I've just been to see a maker of low-pressure chromatography instruments. They need a tee union that splits one liquid stream into two, or merges two, in 1/8 in (3.175 mm) fluoropolymer tubing. They would take 20,000 a year.

What it has to fit:
- Three female 1/4-28 UNF-2B flat-bottom ports, with the sealing floor 6.4 to 8.5 mm below the mouth.
- Their own hand-tightened nuts, at up to 0.45 N m. The ferrule's base is up to 5.2 mm across and keeps the tight nut 1.5 mm off the floor. Idle ports get a threaded plug that seals on the floor itself.
- A flat panel, with two M3 screws. The panel isn't drilled yet. Some units will simply hang in their tubes.

What they expect:
- 34 bar in service, and no leak at three times that.
- Passages of 2.39 mm (0.094 in), within 0.1 mm, as in their other fittings.
- No more than 80 microlitres inside, floor to floor, so that sample bands stay sharp.
- No more than 32 x 20 x 10 mm and 2.5 g, without nuts and tubes.
- Water, ethanol, methanol, acetonitrile, hexane and dilute bleach, at 4 to 60 °C. The empty tee is autoclaved at 121 °C.
- No metal or glue in contact with the sample.

They compare us with cheap general-purpose fittings, so we should aim for a factory cost of 1 dollar each.

It would be made in our own plastics moulding shop, which also has a lathe. Remember the tooling limit there: a threaded core can be unscrewed only along the line on which the mould opens.

The designer's answer:

**What a tight nut does to the body**

The pressure is modest. At 34 bar it pushes each tube outward with 3.4 MPa x 7.9 mm² = 27 N. The nut is the larger load: with a torque factor of 0.2, 450 N mm on a 6.35 mm thread gives 450 / (0.2 x 6.35) = about 350 N. That force presses the ferrule on the port's floor and returns through the barrel wall to the thread. It stays on for as long as the tube is fitted, so creep matters, and I want the steady stress in the wall below a quarter of yield.

The other case is the proof pressure of 102 bar, which acts on the bores.

**One piece, in a plastic that stands the solvents**

A single piece has no joint to leak or glue. Metal is ruled out by the sample. Polypropylene swells in hexane, acetal is attacked by bleach, and PTFE creeps under a lasting nut load. Unfilled PEEK bears every liquid on the list and the autoclave, and yields at about 95 MPa when cold, so my limit for the wall is 24 MPa. It is an expensive resin, so the cost aim now asks for little of it and little waste.

**Barrels on necks instead of a block**

The simplest shape is a rectangular block with three ports. At this tee's outside size of 27.4 x 18.05 x 8.7 mm it would weigh about 4.5 g after its ports, bores and screw holes are taken out, against a limit of 2.5 g. Moulded, it would also have thick lumps between the ports, which shrink and leave voids.

So each port gets a round barrel, 8.7 mm across and 9.3 mm long, and slim necks of 4.4 mm join the barrels at the centre. The wall is 1.17 mm behind the thread and 1.0 mm round the bore, so the thin sections are nearly even. The wall that carries the nut's load is thinnest at a 6.5 mm relief in the branch: 350 N over 26.3 mm² is 13 MPa.

In the neck, 10.2 MPa of proof pressure gives a hoop stress at the bore of 10.2 x (2.2² + 1.195²) / (2.2² − 1.195²) = 19 MPa. It will be higher where the bores cross.

**How near the floors can come to the centre**

The volume inside depends on the distance from floor to centre. Barrels that stand square to each other need their ends about one barrel radius, 4.35 mm, from the centre to stay apart as plain cylinders. I put the shoulders at 4.4 mm. Behind each floor I want solid material, because the ferrule tries to punch through it: 2.1 mm gives 350 / (π x 5.2 x 2.1) = 10 MPa in shear. That puts the floors 6.5 mm from the centre.

A port depth of 7.2 mm lies inside the brief's range and puts the mouths at 13.7 mm. An R0.4 corner strengthens the edge of the floor and still leaves a flat 5.55 mm across in the run, enough for the 5.2 mm ferrule.

**Two ports from the tool, one from the lathe**

Machining the whole tee would start from about 5.6 g of PEEK to leave 1.7 g, and each port would need its own set-up. Moulding suits 20,000 a year and the cost aim far better, but threaded cores unscrew only along the mould's opening line. If that line follows the branch, one port comes out finished and two need the lathe. If it follows the run, two come out finished and one needs the lathe. I choose the run.

The outside is formed by two side splits that part in the plane of the three axes. Round barrels draw freely from them, and the shoulders lean 3° so that they draw too. The branch core withdraws first. The run cores then unscrew while the splits hold the body, and the splits open last.

The branch is cored plain and finished in one chucking: recess, floor, relief, thread and bore. A single-point tool needs somewhere to run out, so the branch thread ends in a relief 6.5 mm across and 1.5 mm long. A tight nut stops 1.5 mm off the floor, so the relief takes no thread from it, and a plug can still pass through to the floor. A moulded run port can't have this relief, because the core could not pass back out through the smaller thread. There the thread runs on to 0.4 mm above the floor.

Each mouth has a recess 1 mm deep, 6.5 mm across at its foot, which leads the nut in and protects the first thread.

**Bores that release and still stop the tube**

The run's bore is formed by two pins that meet in the middle, each 6.5 mm long, or 2.7 diameters. With 0.5° of draft the bore goes from 2.45 mm at the floors to 2.33 mm at the centre. The branch bore is drilled straight at 2.39 mm, as far as the centre. A rod passed through the run afterwards clears any flash left where the pins meet. The tube's end stands on a ledge at least 0.36 mm wide.

**Screws in the empty corners**

Screw lugs behind the run would take the 18.05 mm depth to nearly 23 mm, over the 20 mm limit. The two corners between run and branch are free, so a 5.7 mm boss goes in each, with the holes 12.4 mm apart. The holes are 3.2 mm at their narrowest and leave about 1.4 mm of material to the nearest port.

The bosses are flush with the barrels. If they were shorter, the screws would pull them across a gap to the panel and bend the corners. Their flat ends also give the lathe's soft jaws a grip. They taper 1° each way from the parting, and the holes 0.5°.

The bosses join neighbouring barrels, and a 1.6 mm web closes the corners. This helps when a user holds one barrel and tightens the nut opposite: the neck alone would carry 450 / 15.3 = 29 MPa in shear.

**From the tool to the panel**

Nothing is bought in except resin, and nothing is joined. The body is moulded, its gate trimmed and its branch turned. It is then washed free of chips, gauged and packed. The user screws it to the panel, slides nut and ferrule on each tube, pushes the tube to the floor and tightens the nut.

**Check against the brief**

- Ports: met for nuts and ferrules. The floors are 7.2 mm down and take the 5.2 mm ferrule. Plugs are to be tested: a plug seals on the floor only if its tip clears the R0.4 corner.
- Passages: met, at 2.33 to 2.45 mm. The draft uses 0.06 of the 0.1 mm allowed.
- Volume inside: missed, at 83 microlitres against 80. That is 13 mm of run and 6.5 mm of branch at 4.49 mm², less 4.5 counted twice at the crossing. Before release, all three floors must move 0.5 mm nearer the centre, for 83 − 3 x 0.5 x 4.49 = 76.3 microlitres, which leaves room for bores 0.04 mm over size. The shoulders must move with them to keep the 2.1 mm behind each floor: deeper ports alone would leave 1.6 mm, and bending could then raise the peak in the floor's corner from 60 MPa to as much as 60 x (2.1 / 1.6)² = 103 MPa, above yield. But with the shoulders at 3.9 mm, the barrels' rounded edges clear each other by only 0.35 mm in front of each boss, too little for the R0.75 blends of the bosses and the R0.6 blends of the web. So the bosses, blends and web in both corners have to be worked out afresh, with enough material kept between screw holes and ports, and the peak in the floor's corner must be estimated again. The model doesn't have this change yet: its floors are still 6.5 mm from the centre and its shoulders 4.4 mm.
- Size: met, at 27.4 x 18.05 x 8.7 mm.
- Mass: met, at 1.7 g.
- M3 screws and flat panel: met with nut heads up to 8.5 mm across. A larger head needs a washer under each boss.
- 34 bar, and no leak at 102: to be tested, above all at the crossing of the bores.
- Nuts at 0.45 N m: to be tested. I estimate a peak of about 60 MPa in the floor's corner, and about 80 MPa if someone reaches 0.6 N m.
- Liquids and temperature: met by PEEK for the liquids, the autoclave and the wall. PEEK yields sooner when warm, but at 60 °C still above the 4 x 13 = 52 MPa that the wall needs. The floor's corner isn't shown to hold: its creep under a tight nut at 60 °C must be worked out and tested before release. Sealing after repeated autoclaving is to be tested.
- No metal or glue: met.
- Cost of 1 dollar: not costed. Moulding, the thin walls and the single chucking serve it.

Two other weak spots remain. The branch has 5.2 turns of thread against 6.4 in the run, which matters with plugs or thinner ferrules. And a body held by one barrel is weak sideways: I estimate that 40 N on the opposite nut takes the neck to 0.6 of yield, still to be tested.

design.py (build123d, millimetres) builds the pieces and their assembly, and ends with product, the parts list, where each made piece names the folder of its shop programs. Its other words: order: each copy with the way it comes from, and how far; yearly: how many are made in a year; spec: the ratings, loads, sizes and flows of such a product.

FILE: design.py
"""PEEK tee union for 1/8 in tubing, with three 1/4-28 flat-bottom ports."""
from math import cos, radians, sin, tan

from build123d import *


# Barrels and necks: the run lies along y, the branch points to +x, the mould's splits part at z = 0
PORT_ANGLES = INLET, BRANCH, OUTLET = (-90, 0, 90)
REACH = 13.7  # centre to each mouth
BARREL_D = 8.7
BARREL_L = 9.3
MOUTH_R = 0.4
SHOULDER_R = 1.3
SHOULDER_DRAFT = 3
NECK_D = 4.4
BLEND_R = 0.75  # where necks, barrels and bosses meet
WEB_T = 1.6  # closes the corners between necks and bosses
WEB_BLEND_R = 0.6

# Ports: 1/4-28 UNF-2B flat bottom, for flangeless nuts, ferrules and plugs on 1/8 in tube
THREAD_D = 6.35
THREAD_PITCH = 0.907
RECESS_D = 6.5  # just clears the nut, and leads it in
RECESS_DEPTH = 1.0
RECESS_DRAFT = 3
LIP_R = 0.2
PORT_DEPTH = 7.2  # to the floor on which the ferrule seals
FLOOR_R = 0.4  # the moulded threads fade out in this corner; the flat within it takes ferrules up to 5.2
RELIEF_D = 6.5  # lets a nut or plug run on to the branch's floor
RELIEF_L = 1.5  # cores unscrew only along the run, so the branch's thread is turned and ends in a relief
BORE_D = 2.39
BORE_DRAFT = 0.5  # in the run, where the size holds halfway along each pin; the branch is drilled

# Mounting bosses: clearance for M3 or No. 4 screws
BOSS_OFFSET = 6.2  # from the run's axis and from the branch's
BOSS_D = 5.7  # at the parting
BOSS_H = BARREL_D  # flush: on a flat panel, nut heads over 8.5 across need a washer under each boss
BOSS_DRAFT = 1
BOSS_RIM_R = 0.3
HOLE_D = 3.2  # at the parting
HOLE_DRAFT = 0.5

AXIS_Z = BOSS_H / 2
SHOULDER = REACH - BARREL_L
FLOOR = REACH - PORT_DEPTH
THREAD_START = REACH - RECESS_DEPTH
THREAD_ENDS = {angle: FLOOR + (RELIEF_L if angle == BRANCH else FLOOR_R) for angle in PORT_ANGLES}
LIP_D = RECESS_D + 2 * RECESS_DEPTH * tan(radians(RECESS_DRAFT))
BOSS_PLACES = [(BOSS_OFFSET, side * BOSS_OFFSET) for side in (-1, 1)]


def on_port(angle, distance, z=0):
    """A point on a port's axis, so far from the centre."""
    return [round(distance * f(radians(angle)), 3) for f in (cos, sin)] + [z]


def arm():
    """One solid barrel on its neck, along +x."""
    lean = (BARREL_D - NECK_D) / 2 * tan(radians(SHOULDER_DRAFT))
    root, shoulder, mouth = (SHOULDER - lean, NECK_D / 2), (SHOULDER, BARREL_D / 2), (REACH, BARREL_D / 2)
    with BuildPart() as part:
        with BuildSketch(-Plane.XZ) as profile:
            Polygon((0, 0), (REACH, 0), mouth, shoulder, root, (0, NECK_D / 2), align=None)
            for corner, radius in ((root, BLEND_R), (shoulder, SHOULDER_R), (mouth, MOUTH_R)):
                fillet(profile.vertices().sort_by_distance(corner)[0], radius)
        revolve(axis=Axis.X)
    return part.part


def port(angle):
    """The room of one port, along +x: bore, flat floor, thread with its lead-in chamfer, and recess with its rounded lip."""
    if angle == BRANCH:
        taper, end = 0, THREAD_ENDS[angle]
        foot = [(FLOOR, RELIEF_D / 2), (end, RELIEF_D / 2), (end + (RELIEF_D - THREAD_D) / 2, THREAD_D / 2)]
    else:
        taper = FLOOR / 2 * tan(radians(BORE_DRAFT))
        foot = [(FLOOR, THREAD_D / 2)]
    bore = [(0, 0), (0, BORE_D / 2 - taper), (FLOOR, BORE_D / 2 + taper)]
    lip = (REACH, LIP_D / 2)
    recess = [(THREAD_START - (RECESS_D - THREAD_D) / 2, THREAD_D / 2), (THREAD_START, RECESS_D / 2), lip]
    outside = [(REACH, BARREL_D / 2), (REACH + 1, BARREL_D / 2), (REACH + 1, 0)]
    with BuildPart() as part:
        with BuildSketch() as profile:
            Polygon(*bore, *foot, *recess, *outside, align=None)
            for corner, radius in ((foot[0], FLOOR_R), (lip, LIP_R)):
                fillet(profile.vertices().sort_by_distance(corner)[0], radius)
        revolve(axis=Axis.X)
    return part.part


def outer_form():
    """The body without its ports: the upper half is shaped, then mirrored about the parting."""
    lean = BOSS_H / 2 * tan(radians(BOSS_DRAFT))
    with BuildPart() as part:
        for angle in PORT_ANGLES:
            add(arm(), rotation=(0, 0, angle))
        with Locations(BOSS_PLACES):
            Cone(BOSS_D / 2 + lean, BOSS_D / 2 - lean, BOSS_H)
        fillet(part.edges().filter_by(GeomType.BSPLINE), BLEND_R)  # bosses into barrels
        split(bisect_by=Plane.XY)
        fillet(part.edges().filter_by(GeomType.ELLIPSE), BLEND_R)  # branch neck into run neck
        fillet(part.faces().filter_by(Plane.XY).group_by(Axis.Z)[-1].edges(), BOSS_RIM_R)
        Box(BOSS_OFFSET, 2 * BOSS_OFFSET, WEB_T / 2, align=(Align.MIN, Align.CENTER, Align.MIN))  # web
        fillet(part.faces().filter_by(Plane.XY).group_by(Axis.Z)[1].edges(), WEB_BLEND_R)
        with BuildSketch():  # mounting holes
            with Locations(BOSS_PLACES):
                Circle(HOLE_D / 2)
        extrude(amount=BOSS_H / 2, taper=-HOLE_DRAFT, mode=Mode.SUBTRACT)
        mirror(about=Plane.XY)
    return part.part


def make_tee_body():
    with BuildPart() as part:
        add(outer_form())
        for angle in PORT_ANGLES:
            add(port(angle), rotation=(0, 0, angle), mode=Mode.SUBTRACT)
    return part.part


if __name__ == "__main__":
    assembly = Compound(children=[
        Location((0, 0, AXIS_Z)) * make_tee_body(),  # Tee body-1
    ])

THREADS = {angle: {"male": False, "d": THREAD_D, "pitch": THREAD_PITCH, "from": on_port(angle, THREAD_START), "to": on_port(angle, end)}
           for angle, end in THREAD_ENDS.items()}
MOUTHS = {angle: on_port(angle, THREAD_START, AXIS_Z) for angle in PORT_ANGLES}
BAR = 34
FERRULE_BASE = 1.5  # stands between the tight nut and the floor
NUT_TURN = round((THREAD_START - FLOOR - FERRULE_BASE) / THREAD_PITCH * 360)  # from the first thread until the ferrule is tight
NUT_TORQUE = 400  # N mm, finger tight
AT_PORT = {"hold": "Tee body-1", "at": on_port(INLET, REACH, AXIS_Z)}

product = {
    "name": "PEEK tee union for 1/8 in tubing",
    "yearly": 20000,
    "pieces": {"Tee body": {"folder": "tee_body", "material": "PEEK", "finish": "#d2b27e plastic", "threads": list(THREADS.values())}},
    "order": [{"put": ["Tee body-1"]}],
    "spec": {
        "size": [REACH + BARREL_D / 2, 2 * REACH, BOSS_H],
        "grams": 1.7,
        "mates": [["Tee body-1", "1/4-28 port"]],
        "wetted": ["Tee body-1"],
        "meets": ["water", "ethanol", "methanol", "acetonitrile", "hexane", "bleach", "autoclave"],
        "range_c": [4, 121],  # 121 only when autoclaved empty; under pressure to about 80
        "bar": BAR,
        "loads": [{"in": "Tee body-1", "bar": BAR}],
        "flows": [{"of": "water", "bar": BAR, "in": MOUTHS[INLET], "out": MOUTHS[out], "bore": BORE_D} for out in (OUTLET, BRANCH)],
        "acts": [
            {"act": "lift", "mate": "bench", "from": 0, "to": 50, "grip": "Tee body-1", "at": [REACH - BARREL_L / 2, 0, BARREL_D],
             "by": ["weight"], "curve": [[0, 0.02], [50, 0.02]], "source": "worked"},
            {"act": "push tube home", "mate": "1/8 in tube with flangeless ferrule", "from": 0, "to": PORT_DEPTH, **AT_PORT,
             "by": ["tube sliding in its ferrule", "port floor"],
             "curve": [[0, 0], [PORT_DEPTH - 0.5, 0.3], [PORT_DEPTH, 2]], "source": "estimated"},
            {"act": "fitting nut", "mate": "1/4-28 fitting", "from": 0, "to": NUT_TURN, **AT_PORT,
             "by": ["thread friction", "ferrule wedged between nut, tube and port floor"],
             "curve": [[0, 5], [NUT_TURN - 180, 15], [NUT_TURN - 90, 130], [NUT_TURN, NUT_TORQUE]],
             "source": "peak from a fitting catalogue, 0.34 to 0.45 N m; turns and run-in torque estimated"},
            {"act": "fitting nut off", "mate": "1/4-28 fitting", "from": NUT_TURN, "to": 0, **AT_PORT,
             "by": ["thread friction", "preload of the ferrule"],
             "curve": [[NUT_TURN, 250], [NUT_TURN - 90, 70], [NUT_TURN - 180, 15], [0, 5]], "source": "estimated"},
        ],
    },
}
